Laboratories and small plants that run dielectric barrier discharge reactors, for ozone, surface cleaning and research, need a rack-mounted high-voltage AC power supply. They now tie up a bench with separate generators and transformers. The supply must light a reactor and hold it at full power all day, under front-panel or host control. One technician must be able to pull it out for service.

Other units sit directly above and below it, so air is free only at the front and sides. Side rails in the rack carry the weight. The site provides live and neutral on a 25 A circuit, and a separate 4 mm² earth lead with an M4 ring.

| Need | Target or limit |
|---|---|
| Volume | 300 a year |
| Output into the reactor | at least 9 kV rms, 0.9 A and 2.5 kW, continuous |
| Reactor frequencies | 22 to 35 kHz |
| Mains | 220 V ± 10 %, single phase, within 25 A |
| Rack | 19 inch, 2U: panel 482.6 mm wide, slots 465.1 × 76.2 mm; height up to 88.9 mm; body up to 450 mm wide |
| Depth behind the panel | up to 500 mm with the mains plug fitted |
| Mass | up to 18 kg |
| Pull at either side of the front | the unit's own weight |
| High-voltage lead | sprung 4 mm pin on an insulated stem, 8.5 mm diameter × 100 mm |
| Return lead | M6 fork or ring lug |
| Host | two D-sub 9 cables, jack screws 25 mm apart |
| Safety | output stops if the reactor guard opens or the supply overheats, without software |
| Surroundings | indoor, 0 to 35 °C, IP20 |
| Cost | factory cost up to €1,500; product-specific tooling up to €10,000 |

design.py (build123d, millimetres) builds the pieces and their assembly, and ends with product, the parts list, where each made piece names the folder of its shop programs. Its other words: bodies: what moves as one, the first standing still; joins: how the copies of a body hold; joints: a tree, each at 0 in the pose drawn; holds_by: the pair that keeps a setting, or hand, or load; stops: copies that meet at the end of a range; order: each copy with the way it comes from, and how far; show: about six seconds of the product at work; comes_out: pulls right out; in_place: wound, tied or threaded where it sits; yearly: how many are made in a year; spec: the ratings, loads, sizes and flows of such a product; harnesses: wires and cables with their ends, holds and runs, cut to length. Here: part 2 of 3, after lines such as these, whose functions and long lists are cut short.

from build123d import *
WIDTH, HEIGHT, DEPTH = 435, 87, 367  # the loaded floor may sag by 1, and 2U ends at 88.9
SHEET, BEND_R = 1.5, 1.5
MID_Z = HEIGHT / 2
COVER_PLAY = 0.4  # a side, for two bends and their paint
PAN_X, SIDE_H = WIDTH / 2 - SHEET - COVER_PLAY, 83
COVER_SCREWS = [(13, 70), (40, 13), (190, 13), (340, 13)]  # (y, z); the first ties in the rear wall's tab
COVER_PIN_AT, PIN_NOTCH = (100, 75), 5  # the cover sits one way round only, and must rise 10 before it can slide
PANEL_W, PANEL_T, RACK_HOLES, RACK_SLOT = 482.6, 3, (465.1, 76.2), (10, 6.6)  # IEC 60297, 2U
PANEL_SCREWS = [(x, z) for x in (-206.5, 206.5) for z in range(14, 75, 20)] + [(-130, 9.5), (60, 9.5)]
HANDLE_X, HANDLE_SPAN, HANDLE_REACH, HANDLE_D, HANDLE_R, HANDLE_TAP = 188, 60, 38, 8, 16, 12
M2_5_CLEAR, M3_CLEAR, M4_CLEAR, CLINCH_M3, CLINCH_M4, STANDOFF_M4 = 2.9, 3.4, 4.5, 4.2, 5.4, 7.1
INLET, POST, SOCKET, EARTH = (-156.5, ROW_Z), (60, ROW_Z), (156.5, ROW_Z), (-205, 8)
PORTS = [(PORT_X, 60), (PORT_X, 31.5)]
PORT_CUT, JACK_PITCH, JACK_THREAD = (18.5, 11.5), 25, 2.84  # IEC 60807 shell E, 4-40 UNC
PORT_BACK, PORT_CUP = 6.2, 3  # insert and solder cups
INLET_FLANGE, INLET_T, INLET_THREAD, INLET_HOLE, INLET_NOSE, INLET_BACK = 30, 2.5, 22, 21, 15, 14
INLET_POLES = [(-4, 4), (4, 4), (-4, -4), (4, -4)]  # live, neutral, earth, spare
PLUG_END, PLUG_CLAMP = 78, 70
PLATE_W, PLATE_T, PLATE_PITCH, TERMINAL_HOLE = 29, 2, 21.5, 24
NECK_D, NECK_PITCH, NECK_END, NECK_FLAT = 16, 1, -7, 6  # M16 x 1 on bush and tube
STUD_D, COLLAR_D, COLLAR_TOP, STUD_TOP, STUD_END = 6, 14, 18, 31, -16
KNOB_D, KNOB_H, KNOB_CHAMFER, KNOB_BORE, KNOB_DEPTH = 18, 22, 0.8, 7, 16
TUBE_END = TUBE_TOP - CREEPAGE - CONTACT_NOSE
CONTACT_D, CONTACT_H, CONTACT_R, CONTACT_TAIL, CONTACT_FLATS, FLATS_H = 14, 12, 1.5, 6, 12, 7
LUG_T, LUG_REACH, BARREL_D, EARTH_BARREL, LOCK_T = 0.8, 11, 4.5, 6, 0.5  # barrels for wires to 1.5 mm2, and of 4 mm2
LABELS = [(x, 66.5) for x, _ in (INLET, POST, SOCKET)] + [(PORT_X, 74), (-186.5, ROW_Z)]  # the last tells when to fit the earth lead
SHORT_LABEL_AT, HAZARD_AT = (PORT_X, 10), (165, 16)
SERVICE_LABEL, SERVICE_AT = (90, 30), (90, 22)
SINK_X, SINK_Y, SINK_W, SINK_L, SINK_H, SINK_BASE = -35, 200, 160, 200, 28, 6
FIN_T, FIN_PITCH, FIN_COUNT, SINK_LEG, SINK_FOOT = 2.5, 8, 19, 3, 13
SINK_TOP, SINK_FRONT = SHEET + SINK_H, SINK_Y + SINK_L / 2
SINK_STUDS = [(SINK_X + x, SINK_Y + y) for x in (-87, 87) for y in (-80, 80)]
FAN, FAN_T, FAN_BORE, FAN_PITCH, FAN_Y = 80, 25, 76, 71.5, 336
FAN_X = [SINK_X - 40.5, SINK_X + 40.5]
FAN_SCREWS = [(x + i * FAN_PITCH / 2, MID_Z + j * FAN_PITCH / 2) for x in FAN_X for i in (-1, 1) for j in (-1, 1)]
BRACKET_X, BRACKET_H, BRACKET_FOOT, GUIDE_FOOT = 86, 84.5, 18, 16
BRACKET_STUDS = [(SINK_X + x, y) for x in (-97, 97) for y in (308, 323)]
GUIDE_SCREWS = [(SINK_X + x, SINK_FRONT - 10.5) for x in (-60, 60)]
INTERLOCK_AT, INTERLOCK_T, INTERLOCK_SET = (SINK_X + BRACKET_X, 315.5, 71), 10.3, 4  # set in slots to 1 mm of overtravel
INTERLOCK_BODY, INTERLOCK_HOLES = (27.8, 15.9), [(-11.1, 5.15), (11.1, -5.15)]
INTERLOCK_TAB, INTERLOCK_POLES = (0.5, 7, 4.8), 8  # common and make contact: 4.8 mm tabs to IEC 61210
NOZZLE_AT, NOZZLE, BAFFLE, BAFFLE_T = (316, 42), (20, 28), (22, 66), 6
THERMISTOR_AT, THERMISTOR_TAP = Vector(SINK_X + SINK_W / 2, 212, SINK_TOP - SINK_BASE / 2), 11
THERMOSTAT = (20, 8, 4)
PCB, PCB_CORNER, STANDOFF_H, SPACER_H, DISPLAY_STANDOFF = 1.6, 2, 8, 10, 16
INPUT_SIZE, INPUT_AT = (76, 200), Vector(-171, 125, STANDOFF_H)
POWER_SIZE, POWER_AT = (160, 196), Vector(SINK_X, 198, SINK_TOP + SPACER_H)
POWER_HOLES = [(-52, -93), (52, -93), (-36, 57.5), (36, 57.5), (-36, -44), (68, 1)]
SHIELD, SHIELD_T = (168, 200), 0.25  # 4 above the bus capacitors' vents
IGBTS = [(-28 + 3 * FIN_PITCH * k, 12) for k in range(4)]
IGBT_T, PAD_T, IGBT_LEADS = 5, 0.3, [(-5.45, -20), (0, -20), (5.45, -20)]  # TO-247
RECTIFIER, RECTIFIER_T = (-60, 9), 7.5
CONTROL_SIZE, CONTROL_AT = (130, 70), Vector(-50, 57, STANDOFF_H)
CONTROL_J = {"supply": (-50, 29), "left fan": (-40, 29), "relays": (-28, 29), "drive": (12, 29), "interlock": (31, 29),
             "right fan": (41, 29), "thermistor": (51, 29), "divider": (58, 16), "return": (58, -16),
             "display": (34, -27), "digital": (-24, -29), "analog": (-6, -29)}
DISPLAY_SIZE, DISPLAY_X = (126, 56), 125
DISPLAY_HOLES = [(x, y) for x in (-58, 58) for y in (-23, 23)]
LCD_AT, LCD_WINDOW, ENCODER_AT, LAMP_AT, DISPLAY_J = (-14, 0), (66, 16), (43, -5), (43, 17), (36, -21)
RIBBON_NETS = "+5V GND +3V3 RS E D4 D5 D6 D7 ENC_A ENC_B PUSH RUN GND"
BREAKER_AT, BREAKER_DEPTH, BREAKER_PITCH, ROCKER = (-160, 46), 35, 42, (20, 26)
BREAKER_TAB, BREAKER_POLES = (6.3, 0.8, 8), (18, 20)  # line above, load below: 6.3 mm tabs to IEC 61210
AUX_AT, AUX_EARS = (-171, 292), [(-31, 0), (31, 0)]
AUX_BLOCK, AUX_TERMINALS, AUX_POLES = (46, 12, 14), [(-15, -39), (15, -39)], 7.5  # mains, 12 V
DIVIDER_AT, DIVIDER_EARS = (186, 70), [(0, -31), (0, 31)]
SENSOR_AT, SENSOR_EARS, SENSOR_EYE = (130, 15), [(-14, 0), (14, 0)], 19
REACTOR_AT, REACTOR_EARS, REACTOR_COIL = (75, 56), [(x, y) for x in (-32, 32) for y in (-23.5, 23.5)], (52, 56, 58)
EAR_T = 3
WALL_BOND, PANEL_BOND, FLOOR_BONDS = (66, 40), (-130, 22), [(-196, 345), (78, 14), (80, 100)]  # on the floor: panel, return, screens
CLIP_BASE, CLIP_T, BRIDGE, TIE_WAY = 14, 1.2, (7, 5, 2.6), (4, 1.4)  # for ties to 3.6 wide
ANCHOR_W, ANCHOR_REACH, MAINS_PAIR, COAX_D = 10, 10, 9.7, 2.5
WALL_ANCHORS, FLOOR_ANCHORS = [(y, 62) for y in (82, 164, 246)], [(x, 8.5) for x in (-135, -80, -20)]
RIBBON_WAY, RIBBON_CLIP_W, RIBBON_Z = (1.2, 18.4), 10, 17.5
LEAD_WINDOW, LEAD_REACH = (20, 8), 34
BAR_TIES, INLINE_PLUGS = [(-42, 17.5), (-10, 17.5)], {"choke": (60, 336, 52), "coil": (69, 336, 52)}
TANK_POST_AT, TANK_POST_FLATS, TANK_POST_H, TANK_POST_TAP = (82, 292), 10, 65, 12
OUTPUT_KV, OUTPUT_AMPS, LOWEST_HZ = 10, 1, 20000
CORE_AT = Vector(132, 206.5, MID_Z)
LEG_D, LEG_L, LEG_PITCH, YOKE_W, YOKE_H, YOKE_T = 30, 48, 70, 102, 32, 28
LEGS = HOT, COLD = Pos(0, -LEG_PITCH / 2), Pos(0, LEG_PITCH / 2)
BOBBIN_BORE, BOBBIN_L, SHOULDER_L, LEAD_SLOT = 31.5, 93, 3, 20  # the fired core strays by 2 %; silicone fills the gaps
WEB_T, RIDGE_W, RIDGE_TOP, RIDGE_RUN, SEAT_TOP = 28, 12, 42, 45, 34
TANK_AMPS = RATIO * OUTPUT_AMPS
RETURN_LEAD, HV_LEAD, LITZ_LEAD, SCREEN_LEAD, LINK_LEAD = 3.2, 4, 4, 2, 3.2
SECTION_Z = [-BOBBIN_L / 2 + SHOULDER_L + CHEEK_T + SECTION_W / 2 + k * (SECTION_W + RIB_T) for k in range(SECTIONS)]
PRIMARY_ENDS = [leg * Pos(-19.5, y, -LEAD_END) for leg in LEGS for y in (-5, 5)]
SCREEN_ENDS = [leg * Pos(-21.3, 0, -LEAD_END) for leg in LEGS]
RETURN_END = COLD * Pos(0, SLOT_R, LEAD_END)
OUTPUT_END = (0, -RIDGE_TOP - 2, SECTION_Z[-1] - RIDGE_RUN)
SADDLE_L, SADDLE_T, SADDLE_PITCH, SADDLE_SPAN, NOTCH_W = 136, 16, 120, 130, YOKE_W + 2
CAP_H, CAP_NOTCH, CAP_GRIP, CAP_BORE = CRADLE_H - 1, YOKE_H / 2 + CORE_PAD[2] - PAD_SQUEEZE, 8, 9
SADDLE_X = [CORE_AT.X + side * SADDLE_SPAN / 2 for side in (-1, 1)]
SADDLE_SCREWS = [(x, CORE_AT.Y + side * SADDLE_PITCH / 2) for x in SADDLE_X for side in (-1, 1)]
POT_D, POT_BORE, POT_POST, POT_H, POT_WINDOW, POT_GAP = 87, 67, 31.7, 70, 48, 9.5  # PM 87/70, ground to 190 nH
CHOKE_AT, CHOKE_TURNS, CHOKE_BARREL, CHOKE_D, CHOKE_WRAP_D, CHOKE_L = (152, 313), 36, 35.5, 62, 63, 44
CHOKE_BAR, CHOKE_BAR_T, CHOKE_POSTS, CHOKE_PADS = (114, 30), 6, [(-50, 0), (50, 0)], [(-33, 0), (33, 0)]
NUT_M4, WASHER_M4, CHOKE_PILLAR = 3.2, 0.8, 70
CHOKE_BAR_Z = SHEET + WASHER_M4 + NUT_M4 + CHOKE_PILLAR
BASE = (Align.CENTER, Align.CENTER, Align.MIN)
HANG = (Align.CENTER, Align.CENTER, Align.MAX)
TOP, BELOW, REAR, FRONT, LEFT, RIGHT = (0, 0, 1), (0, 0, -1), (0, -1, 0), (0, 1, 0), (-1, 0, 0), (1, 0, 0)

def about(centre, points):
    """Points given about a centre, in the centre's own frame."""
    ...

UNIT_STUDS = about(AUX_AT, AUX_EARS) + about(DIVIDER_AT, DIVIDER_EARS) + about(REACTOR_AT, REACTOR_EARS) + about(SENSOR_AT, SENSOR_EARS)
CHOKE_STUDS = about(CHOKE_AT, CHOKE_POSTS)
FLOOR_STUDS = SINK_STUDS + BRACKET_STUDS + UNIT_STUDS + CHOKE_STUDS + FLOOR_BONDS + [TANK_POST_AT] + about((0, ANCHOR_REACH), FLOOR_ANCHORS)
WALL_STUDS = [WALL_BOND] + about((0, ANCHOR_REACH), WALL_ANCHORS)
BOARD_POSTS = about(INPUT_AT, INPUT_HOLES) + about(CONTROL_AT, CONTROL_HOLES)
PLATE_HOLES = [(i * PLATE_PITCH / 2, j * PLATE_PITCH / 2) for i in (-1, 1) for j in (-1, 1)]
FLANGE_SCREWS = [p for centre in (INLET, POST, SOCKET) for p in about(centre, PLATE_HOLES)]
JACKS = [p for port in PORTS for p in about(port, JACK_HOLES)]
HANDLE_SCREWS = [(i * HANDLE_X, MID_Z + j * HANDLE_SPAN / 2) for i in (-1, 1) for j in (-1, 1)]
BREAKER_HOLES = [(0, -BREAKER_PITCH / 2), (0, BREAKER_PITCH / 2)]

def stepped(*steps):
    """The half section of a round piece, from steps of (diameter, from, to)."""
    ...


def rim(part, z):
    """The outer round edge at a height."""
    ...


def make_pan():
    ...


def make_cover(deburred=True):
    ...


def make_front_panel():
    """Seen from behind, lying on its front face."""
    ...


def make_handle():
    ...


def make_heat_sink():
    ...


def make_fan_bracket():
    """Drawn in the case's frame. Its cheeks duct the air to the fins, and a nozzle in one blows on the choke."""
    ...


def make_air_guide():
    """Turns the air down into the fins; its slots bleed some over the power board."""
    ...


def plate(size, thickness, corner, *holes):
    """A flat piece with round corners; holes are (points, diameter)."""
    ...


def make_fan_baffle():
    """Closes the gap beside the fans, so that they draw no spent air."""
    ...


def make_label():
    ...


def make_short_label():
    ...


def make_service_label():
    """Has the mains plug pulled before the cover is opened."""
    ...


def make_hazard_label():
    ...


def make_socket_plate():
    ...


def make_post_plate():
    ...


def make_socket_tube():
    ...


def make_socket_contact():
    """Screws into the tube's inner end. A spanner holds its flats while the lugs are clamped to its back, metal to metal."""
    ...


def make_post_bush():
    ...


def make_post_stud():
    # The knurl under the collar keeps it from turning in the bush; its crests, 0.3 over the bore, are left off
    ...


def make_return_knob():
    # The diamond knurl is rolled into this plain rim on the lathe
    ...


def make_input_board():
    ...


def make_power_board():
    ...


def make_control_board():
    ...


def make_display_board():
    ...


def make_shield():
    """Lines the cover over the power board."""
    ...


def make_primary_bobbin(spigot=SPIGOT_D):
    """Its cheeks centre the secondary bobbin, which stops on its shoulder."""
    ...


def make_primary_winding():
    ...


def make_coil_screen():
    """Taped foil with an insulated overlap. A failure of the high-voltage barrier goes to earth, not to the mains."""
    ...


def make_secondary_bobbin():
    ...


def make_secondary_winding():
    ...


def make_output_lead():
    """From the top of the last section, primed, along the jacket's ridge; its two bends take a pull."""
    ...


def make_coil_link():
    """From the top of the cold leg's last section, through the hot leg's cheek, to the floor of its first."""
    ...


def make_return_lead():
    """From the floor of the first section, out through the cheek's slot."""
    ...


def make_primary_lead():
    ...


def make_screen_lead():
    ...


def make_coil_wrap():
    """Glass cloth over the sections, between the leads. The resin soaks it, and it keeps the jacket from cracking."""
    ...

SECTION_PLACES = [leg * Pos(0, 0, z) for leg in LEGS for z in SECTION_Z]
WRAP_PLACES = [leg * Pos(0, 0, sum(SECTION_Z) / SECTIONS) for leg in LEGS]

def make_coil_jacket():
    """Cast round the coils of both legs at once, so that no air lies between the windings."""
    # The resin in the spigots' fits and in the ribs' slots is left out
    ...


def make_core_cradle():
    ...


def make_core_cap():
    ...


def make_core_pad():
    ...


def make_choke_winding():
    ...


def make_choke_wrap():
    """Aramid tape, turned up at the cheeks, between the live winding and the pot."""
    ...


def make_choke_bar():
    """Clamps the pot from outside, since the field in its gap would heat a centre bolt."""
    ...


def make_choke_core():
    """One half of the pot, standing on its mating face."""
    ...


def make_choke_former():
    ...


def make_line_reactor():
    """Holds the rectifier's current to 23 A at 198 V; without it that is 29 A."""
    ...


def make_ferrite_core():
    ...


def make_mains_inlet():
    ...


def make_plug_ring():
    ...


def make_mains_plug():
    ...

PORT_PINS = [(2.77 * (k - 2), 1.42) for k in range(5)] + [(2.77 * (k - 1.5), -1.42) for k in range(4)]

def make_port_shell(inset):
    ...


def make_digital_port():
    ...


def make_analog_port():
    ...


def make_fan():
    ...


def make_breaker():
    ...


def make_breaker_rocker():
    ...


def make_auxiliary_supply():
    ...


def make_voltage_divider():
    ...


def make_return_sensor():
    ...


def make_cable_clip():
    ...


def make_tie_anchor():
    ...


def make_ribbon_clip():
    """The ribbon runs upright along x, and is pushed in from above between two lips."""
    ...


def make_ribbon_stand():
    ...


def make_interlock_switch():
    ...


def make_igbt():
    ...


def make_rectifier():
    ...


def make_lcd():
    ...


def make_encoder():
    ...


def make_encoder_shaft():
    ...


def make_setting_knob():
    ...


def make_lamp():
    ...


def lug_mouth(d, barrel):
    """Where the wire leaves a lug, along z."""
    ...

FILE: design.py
def make_tank_post():
    with BuildPart() as post:
        add(make_hex(4, TANK_POST_FLATS, TANK_POST_H, TANK_POST_TAP))
        Cylinder(2, TANK_POST_TAP, align=BASE, mode=Mode.SUBTRACT)
    return post.part


def make_lug(d, barrel=BARREL_D):
    with BuildPart() as lug:
        with BuildSketch():
            Circle(d)
            Rectangle(d + 5, 3, align=(Align.MIN, Align.CENTER))
            Circle(d / 2 + 0.15, mode=Mode.SUBTRACT)
        extrude(amount=LUG_T)
        with Locations(lug_mouth(d, barrel)):
            Cylinder(barrel / 2, 8, align=HANG)
    return lug.part


# ---------------------------------------------------------------- Standard parts
PAN_HEADS = {2.5: (5, 2.1), 3: (5.6, 2.4), 4: (8, 3.1)}


def make_screw(d, length):
    head, high = PAN_HEADS[d]
    with BuildPart() as screw:
        Cylinder(head / 2, high, align=BASE)
        fillet(rim(screw, high), high / 2)
        Cylinder(d / 2, length, align=HANG)
        with Locations((0, 0, high)), PolarLocations(0, 2, 0, 180):
            Box(d, d / 4, high, mode=Mode.SUBTRACT)
    return screw.part


def make_hex(d, flats, height, depth=None, tail=0):
    """A nut, or a pillar with a blind thread and a threaded tail."""
    with BuildPart() as nut:
        with BuildSketch():
            RegularPolygon(flats / 2, 6, major_radius=False)
        extrude(amount=height)
        with Locations((0, 0, height)):
            Hole(d / 2, depth)
        if tail:
            Cylinder(d / 2, tail, align=HANG)
    return nut.part


def make_lock_nut(d, flats, metal, height):
    with BuildPart() as nut:
        add(make_hex(d, flats, metal))
        add(make_round(d, (flats - 0.8, metal, height)))
    return nut.part


def make_dome_nut():
    with BuildPart() as nut:
        Cylinder(3.3, 8, align=BASE)
        fillet(rim(nut, 8), 3.1)
        add(make_hex(4, 7, 3.2))
        Cylinder(2, 4.8, align=BASE, mode=Mode.SUBTRACT)
    return nut.part


def make_round(bore, *steps):
    """Washers, inserts and clinch fasteners."""
    with BuildPart() as part:
        with BuildSketch(Plane.XZ):
            add(stepped(*steps))
        revolve()
        if bore:
            Hole(bore / 2)
    return part.part


# ---------------------------------------------------------------- Places
def rear(at, out=0, turn=0):
    """On the rear wall, z outward."""
    return Pos(at[0], -out, at[1]) * Rot(90, 0, turn)


def inward(at, out, turn=0):
    """Behind the rear wall, z into the case."""
    return Pos(at[0], -out, at[1]) * Rot(-90, 0, turn)


def front(at, y):
    """Facing the front, upright."""
    return Pos(at[0], y, at[1]) * Rot(-90, 0, 180)


def sideways(x, y, z, side):
    """On a face that looks to the left (-1) or right (1), z outward and x to the rear."""
    return Plane((x, y, z), (0, -1, 0), (side, 0, 0)).location


def seat(at, up, along):
    """On a face, z away from it and x along the leads."""
    return Plane(at, along, up).location


FLIPPED = Pos(0, 0, LUG_T) * Rot(180, 0, 0)
DISPLAY = front((DISPLAY_X, MID_Z), DEPTH + PANEL_T - DISPLAY_STANDOFF)
SHAFT = DISPLAY * Pos(*ENCODER_AT, 13.5)
ROCKER_PIVOT = front(BREAKER_AT, DEPTH - 6)
INTERLOCK = Plane.YZ.location * Pos(*INTERLOCK_AT[1:], INTERLOCK_AT[0])
COIL = Pos(CORE_AT - (LEG_L - BOBBIN_L / 2, 0)) * Rot(0, 90, 0)  # pushed home against one yoke
CHOKE = Pos(*CHOKE_AT, SHEET + POT_H / 2) * Rot(0, 0, 90)
TANK_POST = Pos(*TANK_POST_AT, SHEET + TANK_POST_H)
BONDS = [seat((SHEET - PAN_X, *WALL_BOND), RIGHT, REAR), *[Pos(*at, SHEET) for at in FLOOR_BONDS], rear(PANEL_BOND, -DEPTH, 90)]
LUGS_ON_BOND = (1, 1, 2, 2, 1)
on_bond = lambda k, layer=0, turn=0: BONDS[k] * Pos(0, 0, LOCK_T + layer * LUG_T) * Rot(0, 0, turn)
# Ring lugs: thread, barrel and places
LUGS = {"Earth lug": (4, EARTH_BARREL, [on_bond(0), on_bond(1), on_bond(4), on_bond(2, 1, 180)]),  # inlet, both ends of the panel's bond, post's strap
        "Coil lug": (4, BARREL_D, [on_bond(2), on_bond(3, 0, 90), on_bond(3, 1, 135)]),  # return, two screens
        "Post lug": (STUD_D, EARTH_BARREL, [inward(POST, NECK_END - 3, 135)]),
        "Socket lug": (4, BARREL_D, [inward(SOCKET, TUBE_END - CONTACT_H, 220) * FLIPPED, inward(SOCKET, TUBE_END - CONTACT_H - LUG_T)]),
        "Tank lug": (4, EARTH_BARREL, [TANK_POST * Rot(0, 0, 180), TANK_POST * Pos(0, 0, LUG_T)])}
THERMISTOR = sideways(*THERMISTOR_AT, 1)
THERMOSTATS = [sideways(*THERMISTOR_AT + (0, 24, -1), 1), Pos(*CHOKE_AT, SHEET + POT_H) * Pos(26, 21),
               COIL * COLD * Pos(-SEAT_TOP, 0, SECTION_Z[-1]) * Rot(0, -90, 0)]  # heat sink, choke, coil
SIDES = [sideways(side * PAN_X, *at, side) for side in (-1, 1) for at in COVER_SCREWS]
# Mains leads are tied to bolted anchors, the others to clips that are bonded with epoxy
SINK_LEFT, SINK_RIGHT, CAP_LEFT, CAP_RIGHT = SINK_X - SINK_W / 2, SINK_X + SINK_W / 2, SADDLE_X[0] - SADDLE_T / 2, SADDLE_X[1] + SADDLE_T / 2
LOW_WAY, HIGH_WAY, RETURN_WAY = 17, 77.5, SHEET + SENSOR_EYE
ANCHORS = [seat((SHEET - PAN_X, *at), RIGHT, FRONT) for at in WALL_ANCHORS] + [Pos(*at, SHEET) for at in FLOOR_ANCHORS]
CAP_STATIONS = [CORE_AT.Y + k * SADDLE_PITCH / 2 for k in (-1, 0, 1)]
CLIPS = {**{f"left{k}": ("Heat sink-1", seat((SINK_LEFT, y, LOW_WAY), LEFT, FRONT)) for k, y in enumerate((108, 160, 212), 1)},
         **{f"right{k}": ("Heat sink-1", seat((SINK_RIGHT, y, LOW_WAY), RIGHT, FRONT)) for k, y in enumerate((108, 170, 268), 1)},
         **{name: ("Fan bracket-1", seat((SINK_X + side * BRACKET_X, INTERLOCK_AT[1], LOW_WAY + 3), (side, 0, 0), FRONT)) for name, side in (("left4", -1), ("right4", 1))},
         **{f"tank{k}": ("Core cap-1", seat((CAP_LEFT, y, HIGH_WAY), LEFT, FRONT)) for k, y in enumerate(CAP_STATIONS, 1)},
         **{f"screen{k}": ("Core cap-1", seat((CAP_LEFT + SADDLE_T, y, HIGH_WAY), RIGHT, FRONT)) for k, y in enumerate(CAP_STATIONS[:2], 1)},
         "screen3": ("Core cradle-1", seat((SADDLE_X[0], CORE_AT.Y - SADDLE_L / 2, 34), REAR, TOP)),
         "cap": ("Core cap-2", seat((CAP_RIGHT - SADDLE_T, 262, HIGH_WAY), LEFT, FRONT)),
         "return1": ("Core cradle-2", seat((CAP_RIGHT, CAP_STATIONS[2], RETURN_WAY), RIGHT, FRONT)),
         **{f"return{k}": ("Pan-1", seat((PAN_X - SHEET, y, RETURN_WAY), LEFT, FRONT)) for k, y in enumerate((126, 56), 2)},
         "return4": ("Pan-1", seat((182, SHEET, RETURN_WAY), FRONT, RIGHT)),
         "coax": ("Pan-1", Pos(120, 96, SHEET)), "floor": ("Pan-1", Pos(40, 18, SHEET))}
RIBBON_CLIPS = [seat((CAP_LEFT - CLIP_T - RIBBON_WAY[0] / 2, y, RIBBON_Z), TOP, FRONT) for y in (146, 266)]
RIBBON_STAND = seat((24, 74, RIBBON_Z), TOP, FRONT)


# ---------------------------------------------------------------- Wiring
# Mains and tank leads keep 7 or more from signal leads, and the two high-voltage leads 19 or more from all others.
MAINS_AMPS, LOOP_AMPS = 23, 0.6
LIVE, NEUTRAL, EARTH_WIRE = "4 mm2 silicone brown", "4 mm2 silicone blue", "4 mm2 flex green-yellow"
BOARDS_IN, COILS_IN, PANEL_ON = "Board screw-1", "Tank screw-1", "Earth nut-2"  # the steps after which most leads are laid


def header(board, ref, **more):
    return {"board": f"{board} board-1", "ref": ref, **more}


def end(on, by, at, out, **more):
    return {"on": on, "by": by, "at": at, "out": out, **more}


def lug_end(copy, on, **more):
    """A wire crimped into one of the ring lugs."""
    name, k = copy.split("-")
    d, barrel, places = LUGS[name]
    mouth = Plane(places[int(k) - 1] * lug_mouth(d, barrel))
    return end(on, f"ring M{d}", mouth.origin, mouth.z_dir, drawn=copy, **more)


def aux_end(k):
    return end("Auxiliary supply-1", "spring", (*about(AUX_AT, AUX_TERMINALS)[k], SHEET + AUX_BLOCK[2]), TOP, row=RIGHT, pitch=AUX_POLES)


def tie(copy, place, height, **more):
    return {"tie": copy, "at": (place * Pos(0, 0, height)).position, "along": Plane(place).x_dir, **more}


def clipped(d, *rows):
    """Ties round a bundle of that diameter, on all cable clips of those rows."""
    return {name: tie(f"Cable clip-{k}", place, CLIP_T + BRIDGE[2] + d / 2) for k, (name, (_, place)) in enumerate(CLIPS.items(), 1) if name.startswith(rows)}


def anchored(*numbers, **more):
    return {f"anchor{k}": tie(f"Tie anchor-{k}", ANCHORS[k - 1], EAR_T + BRIDGE[2] + MAINS_PAIR / 2, **more) for k in numbers}


def near(place, x=0, y=0, z=0):
    """A point beside an end or a hold."""
    return Vector(place["at"]) + (x, y, z)


def run(*via, **more):
    return {"via": via, **more}


def dressed(*via, **more):
    """A run that is bent by hand at its points."""
    return run(*via, dressed=True, **more)


def harness(name, after, ends, runs, wires=(), holds=None, cables=()):
    return {"name": name, "after": after, "ends": ends, "holds": holds or {}, "runs": runs, "wires": wires, "cables": cables}


def pin_to_pin(a, b, size, *cores):
    """Wires between like pins of two ends; cores are (net, colour, amps)."""
    return [[net, f"{a}.{k}", f"{b}.{k}", f"{size} {colour}", amps] for k, (net, colour, amps) in enumerate(cores, 1)]


def mains_harnesses():
    live, neutral, earth, _ = [Vector(x, INLET_BACK, z) for x, z in about(INLET, INLET_POLES)]
    plug = end("Mains inlet-1", "M23 4", rear(INLET, PLUG_CLAMP).position, REAR, drawn="Mains plug-1")
    floor, panel, supply = lug_end("Earth lug-2", "Floor stud-21"), lug_end("Earth lug-3", "Panel stud-1"), aux_end(0)
    line, load = [end("Breaker-1", "spade 6.3", (BREAKER_AT[0], DEPTH - BREAKER_DEPTH, BREAKER_AT[1] + side * BREAKER_POLES[1] / 2), REAR,
                      row=RIGHT, pitch=BREAKER_POLES[0], after=PANEL_ON) for side in (1, -1)]
    return [
        # The cord goes on to the site's 25 A circuit. It has no earth lead: the site's own goes under the earth screw.
        harness("Mains cord", "Mains plug-1", {"plug": plug, "supply": {"by": "open", "at": near(plug, 5, -98, -37), "out": FRONT}},
                [dressed("plug", 122, near(plug, y=-22), near(plug, -4, -28, -37), near(plug, 5, -75, -37), "supply", cover="twisted")],
                pin_to_pin("plug", "supply", "4 mm2 silicone", ("L_IN", "yellow", MAINS_AMPS), ("N_IN", "yellow", MAINS_AMPS))),
        # The inlet goes in with its three leads soldered on, and shrink sleeve over each cup.
        harness("Inlet earth", "Mains inlet-1",
                {"inlet": end("Mains inlet-1", "solder", earth, FRONT), "stud": lug_end("Earth lug-1", "Wall stud-1", after="Earth nut-1")},
                [run("inlet", 69, "stud")], [["PE", "inlet.3", "stud.1", EARTH_WIRE]]),
        harness("Inlet to breaker", "Mains inlet-1",
                {"inlet": end("Mains inlet-1", "solder", (live + neutral) / 2, FRONT, pins={"1": live, "2": neutral}), "breaker": line},
                [run("inlet", 95, "anchor1", 82, "anchor2", 82, "anchor3", 93, near(line, -23, -49, 8), "breaker", cover="twisted")],
                [["L_IN", "inlet.1", "breaker.1", LIVE, MAINS_AMPS], ["N_IN", "inlet.2", "breaker.2", NEUTRAL, MAINS_AMPS]], anchored(1, 2, 3, after=PANEL_ON)),
        harness("Panel bond", PANEL_ON, {"floor": floor, "panel": panel},
                [dressed("floor", 123, near(floor, 51), near(panel, 0, -24, 16), near(panel, z=16), "panel")], [["PE", "floor.1", "panel.1", EARTH_WIRE]]),
        harness("Breaker to filter", BOARDS_IN, {"breaker": load, "filter": header("Input", "J1")},
                [run("breaker", 104, near(load, -11, -70, 2), "filter")],
                [["L", "breaker.1", "filter.2", LIVE, MAINS_AMPS], ["N", "breaker.2", "filter.1", NEUTRAL, MAINS_AMPS]]),
        # Sized for the 25 A breaker ahead of it, not for its load.
        harness("Auxiliary feed", BOARDS_IN, {"filter": header("Input", "J3"), "supply": supply},
                [dressed("filter", 89, (INPUT_AT.X, 199, 17), (-174, 207, 38), near(supply, z=22), "supply")],
                [["L_FUSED", "filter.2", "supply.1", "2.5 mm2 silicone brown", 0.3], ["N", "filter.1", "supply.2", "2.5 mm2 silicone blue", 0.3]]),
        harness("Filter to rectifier", BOARDS_IN,
                {"filter": header("Input", "J2"), "neutral": header("Power", "J1"), "live": header("Power", "J1"),
                 "reactor": end("Line reactor-1", "lead", (REACTOR_AT[0] - REACTOR_COIL[0] / 2, 34, 48), LEFT, row=TOP, pitch=6)},
                [run("filter", 48, "anchor4", 55, "anchor5"), run("anchor5", 60, "anchor6", 95, (4, 12, 38), (26, 30, 50), "reactor", cover="sleeve"),
                 run("anchor4", 116, (-118, 24, 30), (-112, 60, 49), "neutral"), run("anchor5", 114, (-98, 18, 30), (-100, 55, 49), "live")],
                [["L_OUT", "filter.1", "reactor.1", LIVE, MAINS_AMPS], ["L_CHOKED>L", "reactor.2", "live.2", LIVE, MAINS_AMPS],
                 ["N_OUT>N", "filter.2", "neutral.1", NEUTRAL, MAINS_AMPS]], anchored(4, 5, 6))]


def tank_harnesses():
    """The windings' own litz in silicone-glass sleeve. Its ends are stripped in the solder pot, and soldered into lugs and ferrules."""
    hot_end, hot_start, cold_start, cold_end = [end(f"Primary lead-{k}", "lead", (COIL * at).position, LEFT) for k, at in enumerate(PRIMARY_ENDS, 1)]
    choke = lambda r, **more: end("Choke former-1", "lead", (CHOKE * Pos(-r, 0, (POT_WINDOW - 1) / 2)).position, TOP, **more)
    hot_bend, cold_bend = near(hot_start, -LEAD_REACH), near(cold_start, -LEAD_REACH)
    post, primary, litz = lug_end("Tank lug-1", "Tank post-1"), "3.5 mm2 litz white", "4.75 mm2 litz white"
    return [
        harness("Primary link", "@transformer", {"hot": hot_start, "cold": cold_start, "joint": {"by": "splice", "at": (hot_bend + cold_bend) / 2, "along": FRONT}},
                [dressed("hot", 59, hot_bend, "joint", 59, cold_bend, "cold")],
                [["PRIMARY_MID", f"{leg}.1", "joint.1", primary, TANK_AMPS] for leg in ("hot", "cold")]),
        harness("Primary to bridge", "@transformer", {"coil": hot_end, "bridge": header("Power", "J3", out=LEFT)},
                [dressed("coil", 118, near(hot_end, -12), near(hot_end, -32, 0, 6), near(hot_end, -79, 0, 6), near(hot_end, -79, 21, -13), "bridge")],
                [["LEG_B", "coil.1", "bridge.1", primary, TANK_AMPS]]),
        harness("Primary to post", COILS_IN, {"coil": cold_end, "post": post},
                [dressed("coil", 87, near(cold_end, -LEAD_REACH), near(post, -17), "post")], [["PRIMARY", "coil.1", "post.1", primary, TANK_AMPS]]),
        harness("Choke to post", COILS_IN, {"choke": choke(22), "post": lug_end("Tank lug-2", "Tank post-1")},
                [run("choke", 71, (112, 292, 78), "post")], [["PRIMARY", "choke.1", "post.1", litz, TANK_AMPS]]),
        # Tap and end of the choke are exchanged on their terminal to suit the cell.
        harness("Choke to bridge", COILS_IN, {"choke": choke(29, row=RIGHT, pitch=6), "bridge": header("Power", "J2")},
                [run("choke", 121, (130, 281, 77), (66, 283, 77), "tank3", 60, "tank2", 60, "tank1", 97, (46, 100, 77), (36, 82, 64), "bridge")],
                [["TANK", "choke.2", "bridge.2", litz, TANK_AMPS], ["SPARE_TAP", "choke.1", "bridge.1", litz, 0]], clipped(9, "tank"))]


def output_harnesses():
    hot, cold = [end(f"Screen lead-{k}", "lead", (COIL * at).position, LEFT) for k, at in enumerate(SCREEN_ENDS, 1)]
    cold_end, stud = end("Return lead-1", "lead", (COIL * RETURN_END).position, RIGHT), lug_end("Coil lug-1", "Floor stud-22")
    ties, way = clipped(4, "screen"), clipped(RETURN_LEAD, "return")
    window = [Vector(*SENSOR_AT, RETURN_WAY) + (side * 18, 0) for side in (1, -1)]
    rising = lambda lead, hold: (near(lead, -5.8), near(lead, -4, -10, 11), near(ties[hold], y=6), hold)
    high = lambda a, amps: [{"kind": "1x0.5 red silicone high-voltage cable, 30 kV", "d": HV_LEAD, "from": a, "to": "socket", "cores": [["OUTPUT", "1", "1", "red", amps]]}]
    return [
        harness("Coil screens", COILS_IN,
                {"hot": hot, "cold": cold, "hot_lug": lug_end("Coil lug-2", "Floor stud-23"), "cold_lug": lug_end("Coil lug-3", "Floor stud-23")},
                [dressed("hot", 33, *rising(hot, "screen1")), dressed("cold", 43, *rising(cold, "screen2")),
                 run("screen2", 60, "screen1", 64, (74, 130, 66), "screen3", 44, "hot_lug"), run("screen3", 42, "cold_lug")],
                [["PE", f"{leg}.1", f"{leg}_lug.1", "0.75 mm2 silicone green-yellow"] for leg in ("hot", "cold")], ties),
        # Both high-voltage leads stand free in air, where no tie can start a corona; their lugs are coated with silicone.
        harness("Output lead", "Dome nut-1",
                {"coil": end("Output lead-1", "lead", (COIL * HOT * Pos(OUTPUT_END)).position, REAR), "socket": lug_end("Socket lug-1", "Socket contact-1")},
                [run("coil", 49, "socket")], cables=high("coil", OUTPUT_AMPS)),
        harness("Divider lead", "Dome nut-1",
                {"divider": end("Voltage divider-1", "lead", Vector(*DIVIDER_AT, SHEET) + (0, 12, 22), TOP), "socket": lug_end("Socket lug-2", "Socket contact-1")},
                [run("divider", 60, "socket")], cables=high("divider", 0.03)),
        # It passes the window of the return sensor, lug first.
        harness("Return lead", "Earth nut-3", {"coil": cold_end, "stud": stud},
                [dressed("coil", 62, near(cold_end, 7.8), near(way["return1"], -23.6, 15), near(way["return1"], y=15), "return1", 141, "return2", 70, "return3",
                         72, near(way["return4"], 26.7), "return4", 97, near(way["return4"], -10), *window, near(stud, 8), "stud")],
                [["COLD_END>PE", "coil.1", "stud.1", "1.5 mm2 silicone black", OUTPUT_AMPS]], way),
        harness("Post strap", "Earth nut-3", {"post": lug_end("Post lug-1", "Post stud-1"), "stud": lug_end("Earth lug-4", "Floor stud-22")},
                [run("post", 39, "stud")], [["LOAD_RETURN>PE", "post.1", "stud.1", "4 mm2 flex black", OUTPUT_AMPS]])]


def cooling_harnesses():
    """The 12 V supply, the fans, and the loop of three thermostats and the cover's switch."""
    fan = lambda k, side: end(f"Fan-{k + 1}", "lead", (FAN_X[k] + side * FAN / 2, FAN_Y + 4, 15), (side, 0, 0))
    fan_wires = lambda plug: pin_to_pin("fan", plug, "AWG24", ("+12V", "red", 0.5), ("GND", "black", 0.5))
    sink, choke, coil = [end(f"Thermostat-{k}", "lead", (place * Pos(side * THERMOSTAT[0] / 2, 0, THERMOSTAT[2] / 2)).position, Plane(place).x_dir * side,
                             row=Plane(place).y_dir) for k, (place, side) in enumerate(zip(THERMOSTATS, (-1, -1, 1)), 1)]
    inline = lambda name, out, mate: {"by": "JST SM 2", "at": INLINE_PLUGS[name], "out": out, "row": FRONT, "mates": mate}
    loop = lambda net, a, b: [net, a, b, "AWG22 silicone orange", LOOP_AMPS]
    ties = clipped(3, "cap") | {f"bar{k}": tie("Choke bar-1", Pos(*CHOKE_AT, CHOKE_BAR_Z) * Pos(at), CHOKE_BAR_T / 2) for k, at in enumerate(BAR_TIES, 1)}
    tape = {"by": "tape", "on": "Choke bar-1", "at": (ties["cap"]["at"].X, CHOKE_AT[1], CHOKE_BAR_Z + CHOKE_BAR_T + 1.7), "along": FRONT}  # keeps it down, clear of the cover
    return [
        harness("Supply and left fan", BOARDS_IN,
                {"supply": aux_end(1), "fan": fan(0, -1), "supply_plug": header("Control", "J1"), "fan_plug": header("Control", "J2")},
                [run("fan", 32, "left4", 104, "left3", 52, "left2", 52, "left1", 40, "supply_plug"), run("supply", 65, "left3"), run("left1", 50, "fan_plug")],
                pin_to_pin("supply", "supply_plug", "AWG22", ("+12V", "red", 2), ("GND", "black", 2)) + fan_wires("fan_plug"), clipped(3.6, "left")),
        harness("Interlock and right fan", "Interlock nut-1",
                {"loop_plug": header("Control", "J4"), "fan_plug": header("Control", "J3"), "thermistor_plug": header("Control", "J6"),
                 "thermistor": end("Thermistor-1", "lead", (THERMISTOR * lug_mouth(3, BARREL_D)).position, REAR), "sink": sink, "fan": fan(1, 1),
                 "switch": end("Interlock switch-1", "spade 4.8", (INTERLOCK * Pos(0, -INTERLOCK_BODY[1] / 2, INTERLOCK_T / 2)).position, BELOW,
                               row=FRONT, pitch=INTERLOCK_POLES),
                 **{name: inline(name, BELOW, f"Thermostat leads.{name}_plug") for name in INLINE_PLUGS}},
                [run("loop_plug", 46, "plugs"), run("fan_plug", 37, "plugs"), run("thermistor_plug", 29, "plugs"),
                 run("plugs", 43, "right1", 62, "right2", 98, "right3", 49, "right4", 32, "fan"), run("thermistor", 31, "right2"), run("sink", 25, "right3"),
                 run("right4", 41, "switch"), run("right4", 33, "choke"), run("right4", 36, "coil")],
                [loop("FUSED", "loop_plug.1", "coil.1"), loop("COIL_COOL", "coil.2", "choke.1"), loop("CHOKE_COOL", "choke.2", "sink.1"),
                 loop("SINK_COOL", "sink.2", "switch.1"), loop("INSIDE", "switch.2", "loop_plug.2"), *fan_wires("fan_plug"),
                 *pin_to_pin("thermistor", "thermistor_plug", "AWG26 PTFE", ("TEMP", "white", 0.001), ("GND", "white", 0.001))],
                {"plugs": {"at": (20, 93, 32), "along": RIGHT}, **clipped(4.4, "right")}),
        # Choke and transformer each come out with their thermostat and its plug.
        harness("Thermostat leads", COILS_IN,
                {"choke": choke, "coil": coil, **{f"{name}_plug": inline(name, TOP, f"Interlock and right fan.{name}") for name in INLINE_PLUGS}},
                [run("coil", 30, "cap"), dressed("cap", 52, near(ties["cap"], y=12), near(tape, y=-22), "tape", 61, near(tape, y=20), near(ties["bar2"], 18, 3, 2), "bar2"),
                 run("choke", 27, "bar2", 32, "bar1", 60, "choke_plug"), run("bar1", 53, "coil_plug")],
                [loop("FUSED", "coil_plug.1", "coil.1"), loop("COIL_COOL", "coil.2", "coil_plug.2"),
                 loop("COIL_COOL", "choke_plug.1", "choke.1"), loop("CHOKE_COOL", "choke.2", "choke_plug.2")], ties | {"tape": tape})]


def port_end(name, k, hand):
    """The solder cups of a port; those of the socket mirror those of the plug."""
    cups = {str(n): (PORTS[k][0] + hand * x, SHEET + PORT_BACK + PORT_CUP, PORTS[k][1] + z) for n, (x, z) in enumerate(PORT_PINS, 1)}
    return end(f"{name} port-1", "solder", cups["3"], FRONT, pins=cups)

def signal_harnesses():
    either_way = "labelled; wired pin to pin, so it works either way round"
    stand, clip1, clip2 = [{"by": copy, "at": place.position, "along": FRONT, "row": BELOW}
                           for copy, place in zip(("Ribbon stand-1", "Ribbon clip-1", "Ribbon clip-2"), (RIBBON_STAND, *RIBBON_CLIPS))]
    ways = [[net, str(k), str(k), "grey" if k > 1 else "red", 0.1 if net in ("+5V", "GND") else 0.01] for k, net in enumerate(RIBBON_NETS.split(), 1)]
    upright = lambda *points: [(*at, RIBBON_Z) for at in points]
    start, finish = CONTROL_AT.X + CONTROL_J["display"][0], DISPLAY_X - DISPLAY_J[0]
    return [
        # Sleeved where it crosses the input board.
        harness("Relay lead", BOARDS_IN, {"control": header("Control", "J11"), "relays": header("Input", "J4")},
                [run("control", 107, (-95, 72, 28), (-150, 60, 28), "relays", cover="sleeve")],
                pin_to_pin("control", "relays", "AWG22 PTFE", ("BYPASS", "violet", 0.12), ("SAFE", "orange", 0.36), ("RELAY", "grey", 0.24))),
        harness("Drive lead", BOARDS_IN, {"control": header("Control", "J5", keyed=either_way), "bridge": header("Power", "J4", keyed=either_way)},
                [run("control", 85, (-37, 100, 68), "bridge", cover="twisted")],
                pin_to_pin("control", "bridge", "AWG24 PTFE", ("SAFE", "orange", 0.04), ("RELAY", "grey", 0.04), ("GND", "black", 0.001), ("CHARGED", "violet", 0.001),
                           ("DRIVE_1", "red", 0.3), ("CT>CT_1", "white", 0.1), ("MID>CT_2", "pink", 0.1), ("DRIVE_2", "yellow", 0.3))),
        # The ports go in with their leads soldered on and sleeved.
        harness("Digital port", "Digital port-1", {"control": header("Control", "J8", after=BOARDS_IN), "port": port_end("Digital", 0, -1)},
                [run("control", 62, "port", cover="twisted")],
                [["GND", "control.1", "port.1", "AWG24 black", 0.06], ["BUS_A", "control.2", "port.3", "AWG24 white", 0.06],
                 ["BUS_B", "control.3", "port.4", "AWG24 violet", 0.06]]),
        harness("Analog port", "Analog port-1", {"control": header("Control", "J9", after=BOARDS_IN), "port": port_end("Analog", 1, 1)},
                [run("control", 50, (-55, 28, 42), "port")],
                pin_to_pin("control", "port", "AWG24", ("SET_IN", "white", 0.001), ("GND", "black", 0.1), ("START_IN", "grey", 0.001), ("STATUS", "violet", 0.1),
                           ("INSIDE", "orange", LOOP_AMPS), ("SAFE", "yellow", LOOP_AMPS))),
        harness("Return sensor", BOARDS_IN, {"sensor": end("Return sensor-1", "lead", Vector(SENSOR_AT) + (-6, 8, 9), LEFT), "control": header("Control", "J10")},
                [run("sensor", 85, (78, 23, 8), "floor", 56, (22, 28, 16), (15, 39, 28), "control", cover="twisted")],
                pin_to_pin("sensor", "control", "AWG26", ("RETURN", "white", 0.01), ("MID", "pink", 0.01)), clipped(2, "floor")),
        harness("Divider signal", BOARDS_IN, {"divider": end("Voltage divider-1", "lead", Vector(DIVIDER_AT) + (-12, -16, 7), LEFT), "control": header("Control", "J7")},
                [run("divider", 73, "coax", 136, (56, 94, 31), (25, 83, 37), "control")], holds=clipped(COAX_D, "coax"),
                cables=[{"kind": "1x0.14 coax RG316", "d": COAX_D, "from": "divider", "to": "control",
                         "cores": [["HV", "1", "1", "white", 0.001], ["GND", "2", "2", "black", 0.03]]}]),
        # Three creases bring wire 1 to pin 1 of both headers. It is plugged in before the front panel goes home.
        harness("Display ribbon", "@cradle 1", {"control": header("Control", "J12", exit=FRONT), "display": header("Display", "J1", exit=BELOW)},
                [dressed("control", 111, (start, 40, 36), (start, 55, 36), near(stand, 0, -19, 36 - RIBBON_Z), near(stand, y=-19), "stand",
                         102, near(stand, y=15), near(clip1, y=-57), "clip1", 120, "clip2",
                         128, near(clip2, y=15), *upright((72, 281), (72, 326), (finish, 326)), (finish, 326, 4), (finish, 340, 4), "display")],
                holds={"stand": stand, "clip1": clip1, "clip2": clip2}, cables=[{"kind": "ribbon 14-way", "from": "control", "to": "display", "cores": ways}])]


if __name__ == "__main__":
    m2_5x8, m3x6, m3x8, m3x10, m3x20 = [make_screw(*size) for size in ((2.5, 8), (3, 6), (3, 8), (3, 10), (3, 20))]
    m4x8, m4x12, m4x14, m4x35, m4x40 = [make_screw(4, length) for length in (8, 12, 14, 35, 40)]
    m2_5_nut, m4_nut, m6_nut, neck_nut = make_hex(2.5, 5, 2), make_hex(4, 7, NUT_M4), make_hex(STUD_D, 10, 3), make_hex(NECK_D, 19, 5)
    m3_lock_nut, m4_lock_nut, choke_pillar = make_lock_nut(3, 5.5, 2.4, 4), make_lock_nut(4, 7, NUT_M4, 5), make_hex(4, 7, CHOKE_PILLAR)
    m3_washer, m4_washer = make_round(3.2, (6, 0, LOCK_T)), make_round(4.3, (8, 0, LOCK_T))
    jack_screw, spacer, m4_clinch_nut = make_hex(JACK_THREAD, 4.75, 4.8, 4, 5), make_hex(3, 5.5, SPACER_H, 7, 6), make_round(4, (CLINCH_M4, -0.9, 0), (7.9, 0, 2))
    floor_stud, cover_nut = make_round(0, (4, 0, 12)), make_round(3, (CLINCH_M3, -0.9, 0), (6.3, 0, 1.5))
    standoff, display_standoff = make_round(3, (CLINCH_M3, 0, STANDOFF_H)), make_round(3, (CLINCH_M3, 0, DISPLAY_STANDOFF))
    core_standoff, thermal_pad = make_round(4, (STANDOFF_M4, 0, 20)), plate((21, 30), PAD_T, 1, ([(0, 7)], 3.2))
    handle, label, fan, igbt, clip, anchor = make_handle(), make_label(), make_fan(), make_igbt(), make_cable_clip(), make_tie_anchor()
    lugs = {name: [place * make_lug(d, barrel) for place in places] for name, (d, barrel, places) in LUGS.items()}
    core, section, cradle, cap, pad = make_ferrite_core(), make_secondary_winding(), make_core_cradle(), make_core_cap(), make_core_pad()
    posts, switches, rectifier = about(POWER_AT, POWER_HOLES), about(POWER_AT, IGBTS), about(POWER_AT, [RECTIFIER])[0]
    assembly = Compound(children=[
        Pos() * make_pan(),  # Pan-1
        Pos() * make_cover(),  # Cover-1
        rear((0, 0), -DEPTH - PANEL_T) * make_front_panel(),  # Front panel-1
        *[front((x, MID_Z), DEPTH + PANEL_T) * Rot(0, 0, 90) * handle for x in (-HANDLE_X, HANDLE_X)],  # Handle
        *[rear(at, -DEPTH) * m4_washer for at in HANDLE_SCREWS],  # Handle washer
        *[rear(at, LOCK_T - DEPTH) * m4x12 for at in HANDLE_SCREWS],  # Handle screw
        *[rear(at, SHEET - DEPTH) * m4_clinch_nut for at in PANEL_SCREWS],  # Panel nut
        *[front(at, DEPTH + PANEL_T) * m4x8 for at in PANEL_SCREWS],  # Panel screw
        *[sideways(side * WIDTH / 2, *COVER_PIN_AT, -side) * make_round(0, (4, 0, 8)) for side in (-1, 1)],  # Cover pin
        Pos(POWER_AT.X, POWER_AT.Y, HEIGHT - SHEET - SHIELD_T) * make_shield(),  # Shield-1
        *[place * clip for _, place in CLIPS.values()],  # Cable clip
        *[place * anchor for place in ANCHORS],  # Tie anchor
        *[place * Pos(0, ANCHOR_REACH, EAR_T) * m4_lock_nut for place in ANCHORS],  # Anchor nut
        *[place * make_ribbon_clip() for place in RIBBON_CLIPS],  # Ribbon clip
        RIBBON_STAND * make_ribbon_stand(),  # Ribbon stand-1
        *[sideways(-PAN_X, *at, 1) * floor_stud for at in WALL_STUDS],  # Wall stud
        *[side * Pos(0, 0, -SHEET) * Rot(180, 0, 0) * cover_nut for side in SIDES],  # Cover nut
        *[side * Pos(0, 0, COVER_PLAY + SHEET) * m3_washer for side in SIDES],  # Cover washer
        *[side * Pos(0, 0, COVER_PLAY + SHEET + LOCK_T) * m3x6 for side in SIDES],  # Cover screw
        *[Pos(at) * floor_stud for at in FLOOR_STUDS],  # Floor stud
        *[Pos(*at, SHEET + t) * m4_lock_nut for studs, t in ((SINK_STUDS, SINK_LEG), (BRACKET_STUDS, SHEET), (UNIT_STUDS, EAR_T)) for at in studs],  # Floor nut
        *[rear(at) * label for at in LABELS],  # Label
        rear(SHORT_LABEL_AT) * make_short_label(),  # Short label-1
        Pos(*HAZARD_AT, HEIGHT) * make_hazard_label(),  # Hazard label-1
        Pos(*SERVICE_AT, HEIGHT) * make_service_label(),  # Service label-1

        rear(INLET) * make_mains_inlet(),  # Mains inlet-1
        *[rear(at, INLET_T) * m2_5x8 for at in about(INLET, PLATE_HOLES)],  # Flange screw
        rear(INLET) * make_plug_ring(),  # Plug ring-1
        rear(INLET) * make_mains_plug(),  # Mains plug-1
        inward(EARTH, -SHEET) * m4_clinch_nut,  # Earth screw nut-1
        rear(EARTH, LOCK_T) * m4x8,  # Earth screw-1
        rear(PANEL_BOND, -DEPTH - PANEL_T) * floor_stud,  # Panel stud-1
        *[place * m4_washer for place in BONDS + [rear(EARTH)]],  # Earth washer
        *lugs["Earth lug"],  # Earth lug
        *lugs["Coil lug"],  # Coil lug
        *[on_bond(k, count) * m4_nut for k, count in enumerate(LUGS_ON_BOND)],  # Earth nut
        rear(PORTS[0], -SHEET) * make_port_shell(0.5),  # Digital port shell-1
        rear(PORTS[0], -SHEET) * make_digital_port(),  # Digital port-1
        rear(PORTS[1], -SHEET) * make_port_shell(0),  # Analog port shell-1
        rear(PORTS[1], -SHEET) * make_analog_port(),  # Analog port-1
        *[rear(at) * jack_screw for at in JACKS],  # Jack screw

        rear(POST) * make_post_plate(),  # Post plate-1
        rear(SOCKET) * make_socket_plate(),  # Socket plate-1
        *[rear(at, PLATE_T) * m2_5x8 for at in about(POST, PLATE_HOLES) + about(SOCKET, PLATE_HOLES)],  # Flange screw
        *[inward(at, -SHEET) * m2_5_nut for at in FLANGE_SCREWS],  # Flange nut
        *[inward(at, 0) * neck_nut for at in (POST, SOCKET)],  # Neck nut
        rear(POST) * make_post_bush(),  # Post bush-1
        rear(POST) * make_post_stud(),  # Post stud-1
        *[inward(POST, out) * m6_nut for out in (NECK_END, NECK_END - 3 - LUG_T)],  # Post nut
        *lugs["Post lug"],  # Post lug
        rear(POST, COLLAR_TOP) * make_return_knob(),  # Return knob-1
        inward(POST, COLLAR_TOP) * make_round(STUD_D, (KNOB_BORE, -12, 0)),  # Knob insert-1
        rear(SOCKET) * make_socket_tube(),  # Socket tube-1
        rear(SOCKET, TUBE_END, 90) * make_socket_contact(),  # Socket contact-1
        *lugs["Socket lug"],  # Socket lug
        inward(SOCKET, TUBE_END - CONTACT_H - 2 * LUG_T) * m4_washer,  # Contact washer-1
        inward(SOCKET, TUBE_END - CONTACT_H - 2 * LUG_T - LOCK_T) * make_dome_nut(),  # Dome nut-1

        Pos(SINK_X, SINK_Y, SHEET) * make_heat_sink(),  # Heat sink-1
        Pos(SINK_X, SINK_FRONT, SINK_TOP) * make_air_guide(),  # Air guide-1
        *[Pos(*at, SINK_TOP + SHEET) * m3x8 for at in GUIDE_SCREWS],  # Sink screw
        THERMISTOR * make_lug(3),  # Thermistor-1
        THERMISTOR * Pos(0, 0, LUG_T) * m3x8,  # Sink screw-3
        *[place * plate(THERMOSTAT[:2], THERMOSTAT[2], 1) for place in THERMOSTATS],  # Thermostat
        Pos() * make_fan_bracket(),  # Fan bracket-1
        *[front((x, MID_Z), FAN_Y) * fan for x in FAN_X],  # Fan
        *[sideways(x + side * FAN / 2, DEPTH - BAFFLE[0] / 2, MID_Z + (FAN - BAFFLE[1]) / 2, side) * make_fan_baffle() for x, side in zip(FAN_X, (-1, 1))],  # Fan baffle
        *[front(at, FAN_Y + FAN_T) * m4x35 for at in FAN_SCREWS],  # Fan screw
        *[rear(at, SHEET - FAN_Y) * m4_lock_nut for at in FAN_SCREWS],  # Fan nut
        INTERLOCK * make_interlock_switch(),  # Interlock switch-1
        *[INTERLOCK * Pos(*at, INTERLOCK_T) * m3x20 for at in INTERLOCK_HOLES],  # Interlock screw
        *[INTERLOCK * Pos(*at, -SHEET) * Rot(180, 0, 0) * m3_lock_nut for at in INTERLOCK_HOLES],  # Interlock nut

        *[Pos(*at, SINK_TOP) * Pos(0, -7) * thermal_pad for at in switches],  # Thermal pad
        *[Pos(*at, SINK_TOP + PAD_T) * igbt for at in switches],  # IGBT
        *[Pos(*at, SINK_TOP + PAD_T + IGBT_T) * m3_washer for at in switches],  # IGBT washer
        *[Pos(*at, SINK_TOP + PAD_T + IGBT_T + LOCK_T) * m3x10 for at in switches],  # IGBT screw
        Pos(*rectifier, SINK_TOP) * make_rectifier(),  # Rectifier-1
        Pos(*rectifier, SINK_TOP + RECTIFIER_T) * m4_washer,  # Rectifier washer-1
        Pos(*rectifier, SINK_TOP + RECTIFIER_T + LOCK_T) * m4x14,  # Rectifier screw-1
        *[Pos(*at, SINK_TOP) * spacer for at in posts],  # Spacer
        Pos(POWER_AT) * make_power_board(),  # Power board-1
        *[Pos(*at, POWER_AT.Z + PCB) * m3x8 for at in posts],  # Spacer screw
        *[Pos(at) * standoff for at in BOARD_POSTS],  # Board standoff
        Pos(INPUT_AT) * make_input_board(),  # Input board-1
        Pos(CONTROL_AT) * make_control_board(),  # Control board-1
        *[Pos(*at, STANDOFF_H + PCB) * m3x6 for at in BOARD_POSTS],  # Board screw
        Pos(*AUX_AT, SHEET) * make_auxiliary_supply(),  # Auxiliary supply-1
        Pos(*DIVIDER_AT, SHEET) * make_voltage_divider(),  # Voltage divider-1
        Pos(*REACTOR_AT, SHEET) * make_line_reactor(),  # Line reactor-1
        Pos(*SENSOR_AT, SHEET) * make_return_sensor(),  # Return sensor-1

        *[Pos(CORE_AT) * Rot(0, turn, 0) * core for turn in (-90, 90)],  # Ferrite core
        *[COIL * leg * make_primary_bobbin() for leg in LEGS],  # Primary bobbin
        *[COIL * leg * make_primary_winding() for leg in LEGS],  # Primary winding
        *[COIL * leg * make_coil_screen() for leg in LEGS],  # Coil screen
        *[COIL * leg * make_secondary_bobbin() for leg in LEGS],  # Secondary bobbin
        *[COIL * place * section for place in SECTION_PLACES],  # Secondary winding
        *[COIL * place * make_coil_wrap() for place in WRAP_PLACES],  # Coil wrap
        COIL * RETURN_END * make_return_lead(),  # Return lead-1
        COIL * COLD * make_coil_link(),  # Coil link-1
        COIL * HOT * make_output_lead(),  # Output lead-1
        *[COIL * end * make_primary_lead() for end in PRIMARY_ENDS],  # Primary lead
        *[COIL * end * make_screen_lead() for end in SCREEN_ENDS],  # Screen lead
        COIL * make_coil_jacket(),  # Coil jacket-1
        *[Pos(at) * core_standoff for at in SADDLE_SCREWS],  # Core standoff
        *[Pos(x, CORE_AT.Y, MID_Z) * Rot(0, 0, 90) * cradle for x in SADDLE_X],  # Core cradle
        *[Pos(x, CORE_AT.Y, MID_Z + YOKE_H / 2) * Rot(0, 0, 90) * pad for x in SADDLE_X],  # Core pad
        *[Pos(x, CORE_AT.Y, MID_Z) * Rot(180, 0, 90) * cap for x in SADDLE_X],  # Core cap
        *[Pos(*at, MID_Z + CAP_GRIP) * m4x40 for at in SADDLE_SCREWS],  # Core screw
        *[CHOKE * Rot(turn, 0, 0) * make_choke_core() for turn in (180, 0)],  # Choke core
        CHOKE * make_choke_former(),  # Choke former-1
        CHOKE * make_choke_winding(),  # Choke winding-1
        CHOKE * make_choke_wrap(),  # Choke wrap-1
        *[Pos(*at, SHEET) * make_round(4.3, (9, 0, WASHER_M4)) for at in CHOKE_STUDS],  # Choke washer
        *[Pos(*at, SHEET + WASHER_M4) * m4_nut for at in CHOKE_STUDS],  # Choke nut
        *[Pos(*at, CHOKE_BAR_Z - CHOKE_PILLAR) * choke_pillar for at in CHOKE_STUDS],  # Choke pillar
        *[Pos(*at, SHEET + POT_H) * Rot(0, 0, 90) * pad for at in about(CHOKE_AT, CHOKE_PADS)],  # Core pad
        Pos(*CHOKE_AT, CHOKE_BAR_Z) * make_choke_bar(),  # Choke bar-1
        *[Pos(*at, CHOKE_BAR_Z + CHOKE_BAR_T) * m4x14 for at in CHOKE_STUDS],  # Choke screw
        Pos(*TANK_POST_AT, SHEET) * make_tank_post(),  # Tank post-1
        *lugs["Tank lug"],  # Tank lug
        TANK_POST * Pos(0, 0, 2 * LUG_T) * m4_washer,  # Contact washer-2
        TANK_POST * Pos(0, 0, 2 * LUG_T + LOCK_T) * m4x12,  # Tank screw-1

        front(BREAKER_AT, DEPTH) * make_breaker(),  # Breaker-1
        ROCKER_PIVOT * make_breaker_rocker(),  # Breaker rocker-1
        *[front(at, DEPTH + PANEL_T) * m3x8 for at in about(BREAKER_AT, BREAKER_HOLES)],  # Breaker screw
        *[DISPLAY * Pos(*at, DISPLAY_STANDOFF) * Rot(180, 0, 0) * display_standoff for at in DISPLAY_HOLES],  # Display standoff
        DISPLAY * Pos(0, 0, -PCB) * make_display_board(),  # Display board-1
        *[DISPLAY * Pos(*at, -PCB) * Rot(180, 0, 0) * m3x6 for at in DISPLAY_HOLES],  # Display screw
        DISPLAY * Pos(LCD_AT) * make_lcd(),  # LCD-1
        DISPLAY * Pos(LAMP_AT) * make_lamp(),  # Lamp-1
        DISPLAY * Pos(ENCODER_AT) * make_encoder(),  # Encoder-1
        SHAFT * make_encoder_shaft(),  # Encoder shaft-1
        SHAFT * make_setting_knob(),  # Setting knob-1
    ])


def each(name, count):
    return [f"{name}-{k + 1}" for k in range(count)]


def put(copies, way, travel=100):
    return {"put": [copies] if isinstance(copies, str) else copies, "from": way, "travel": travel}
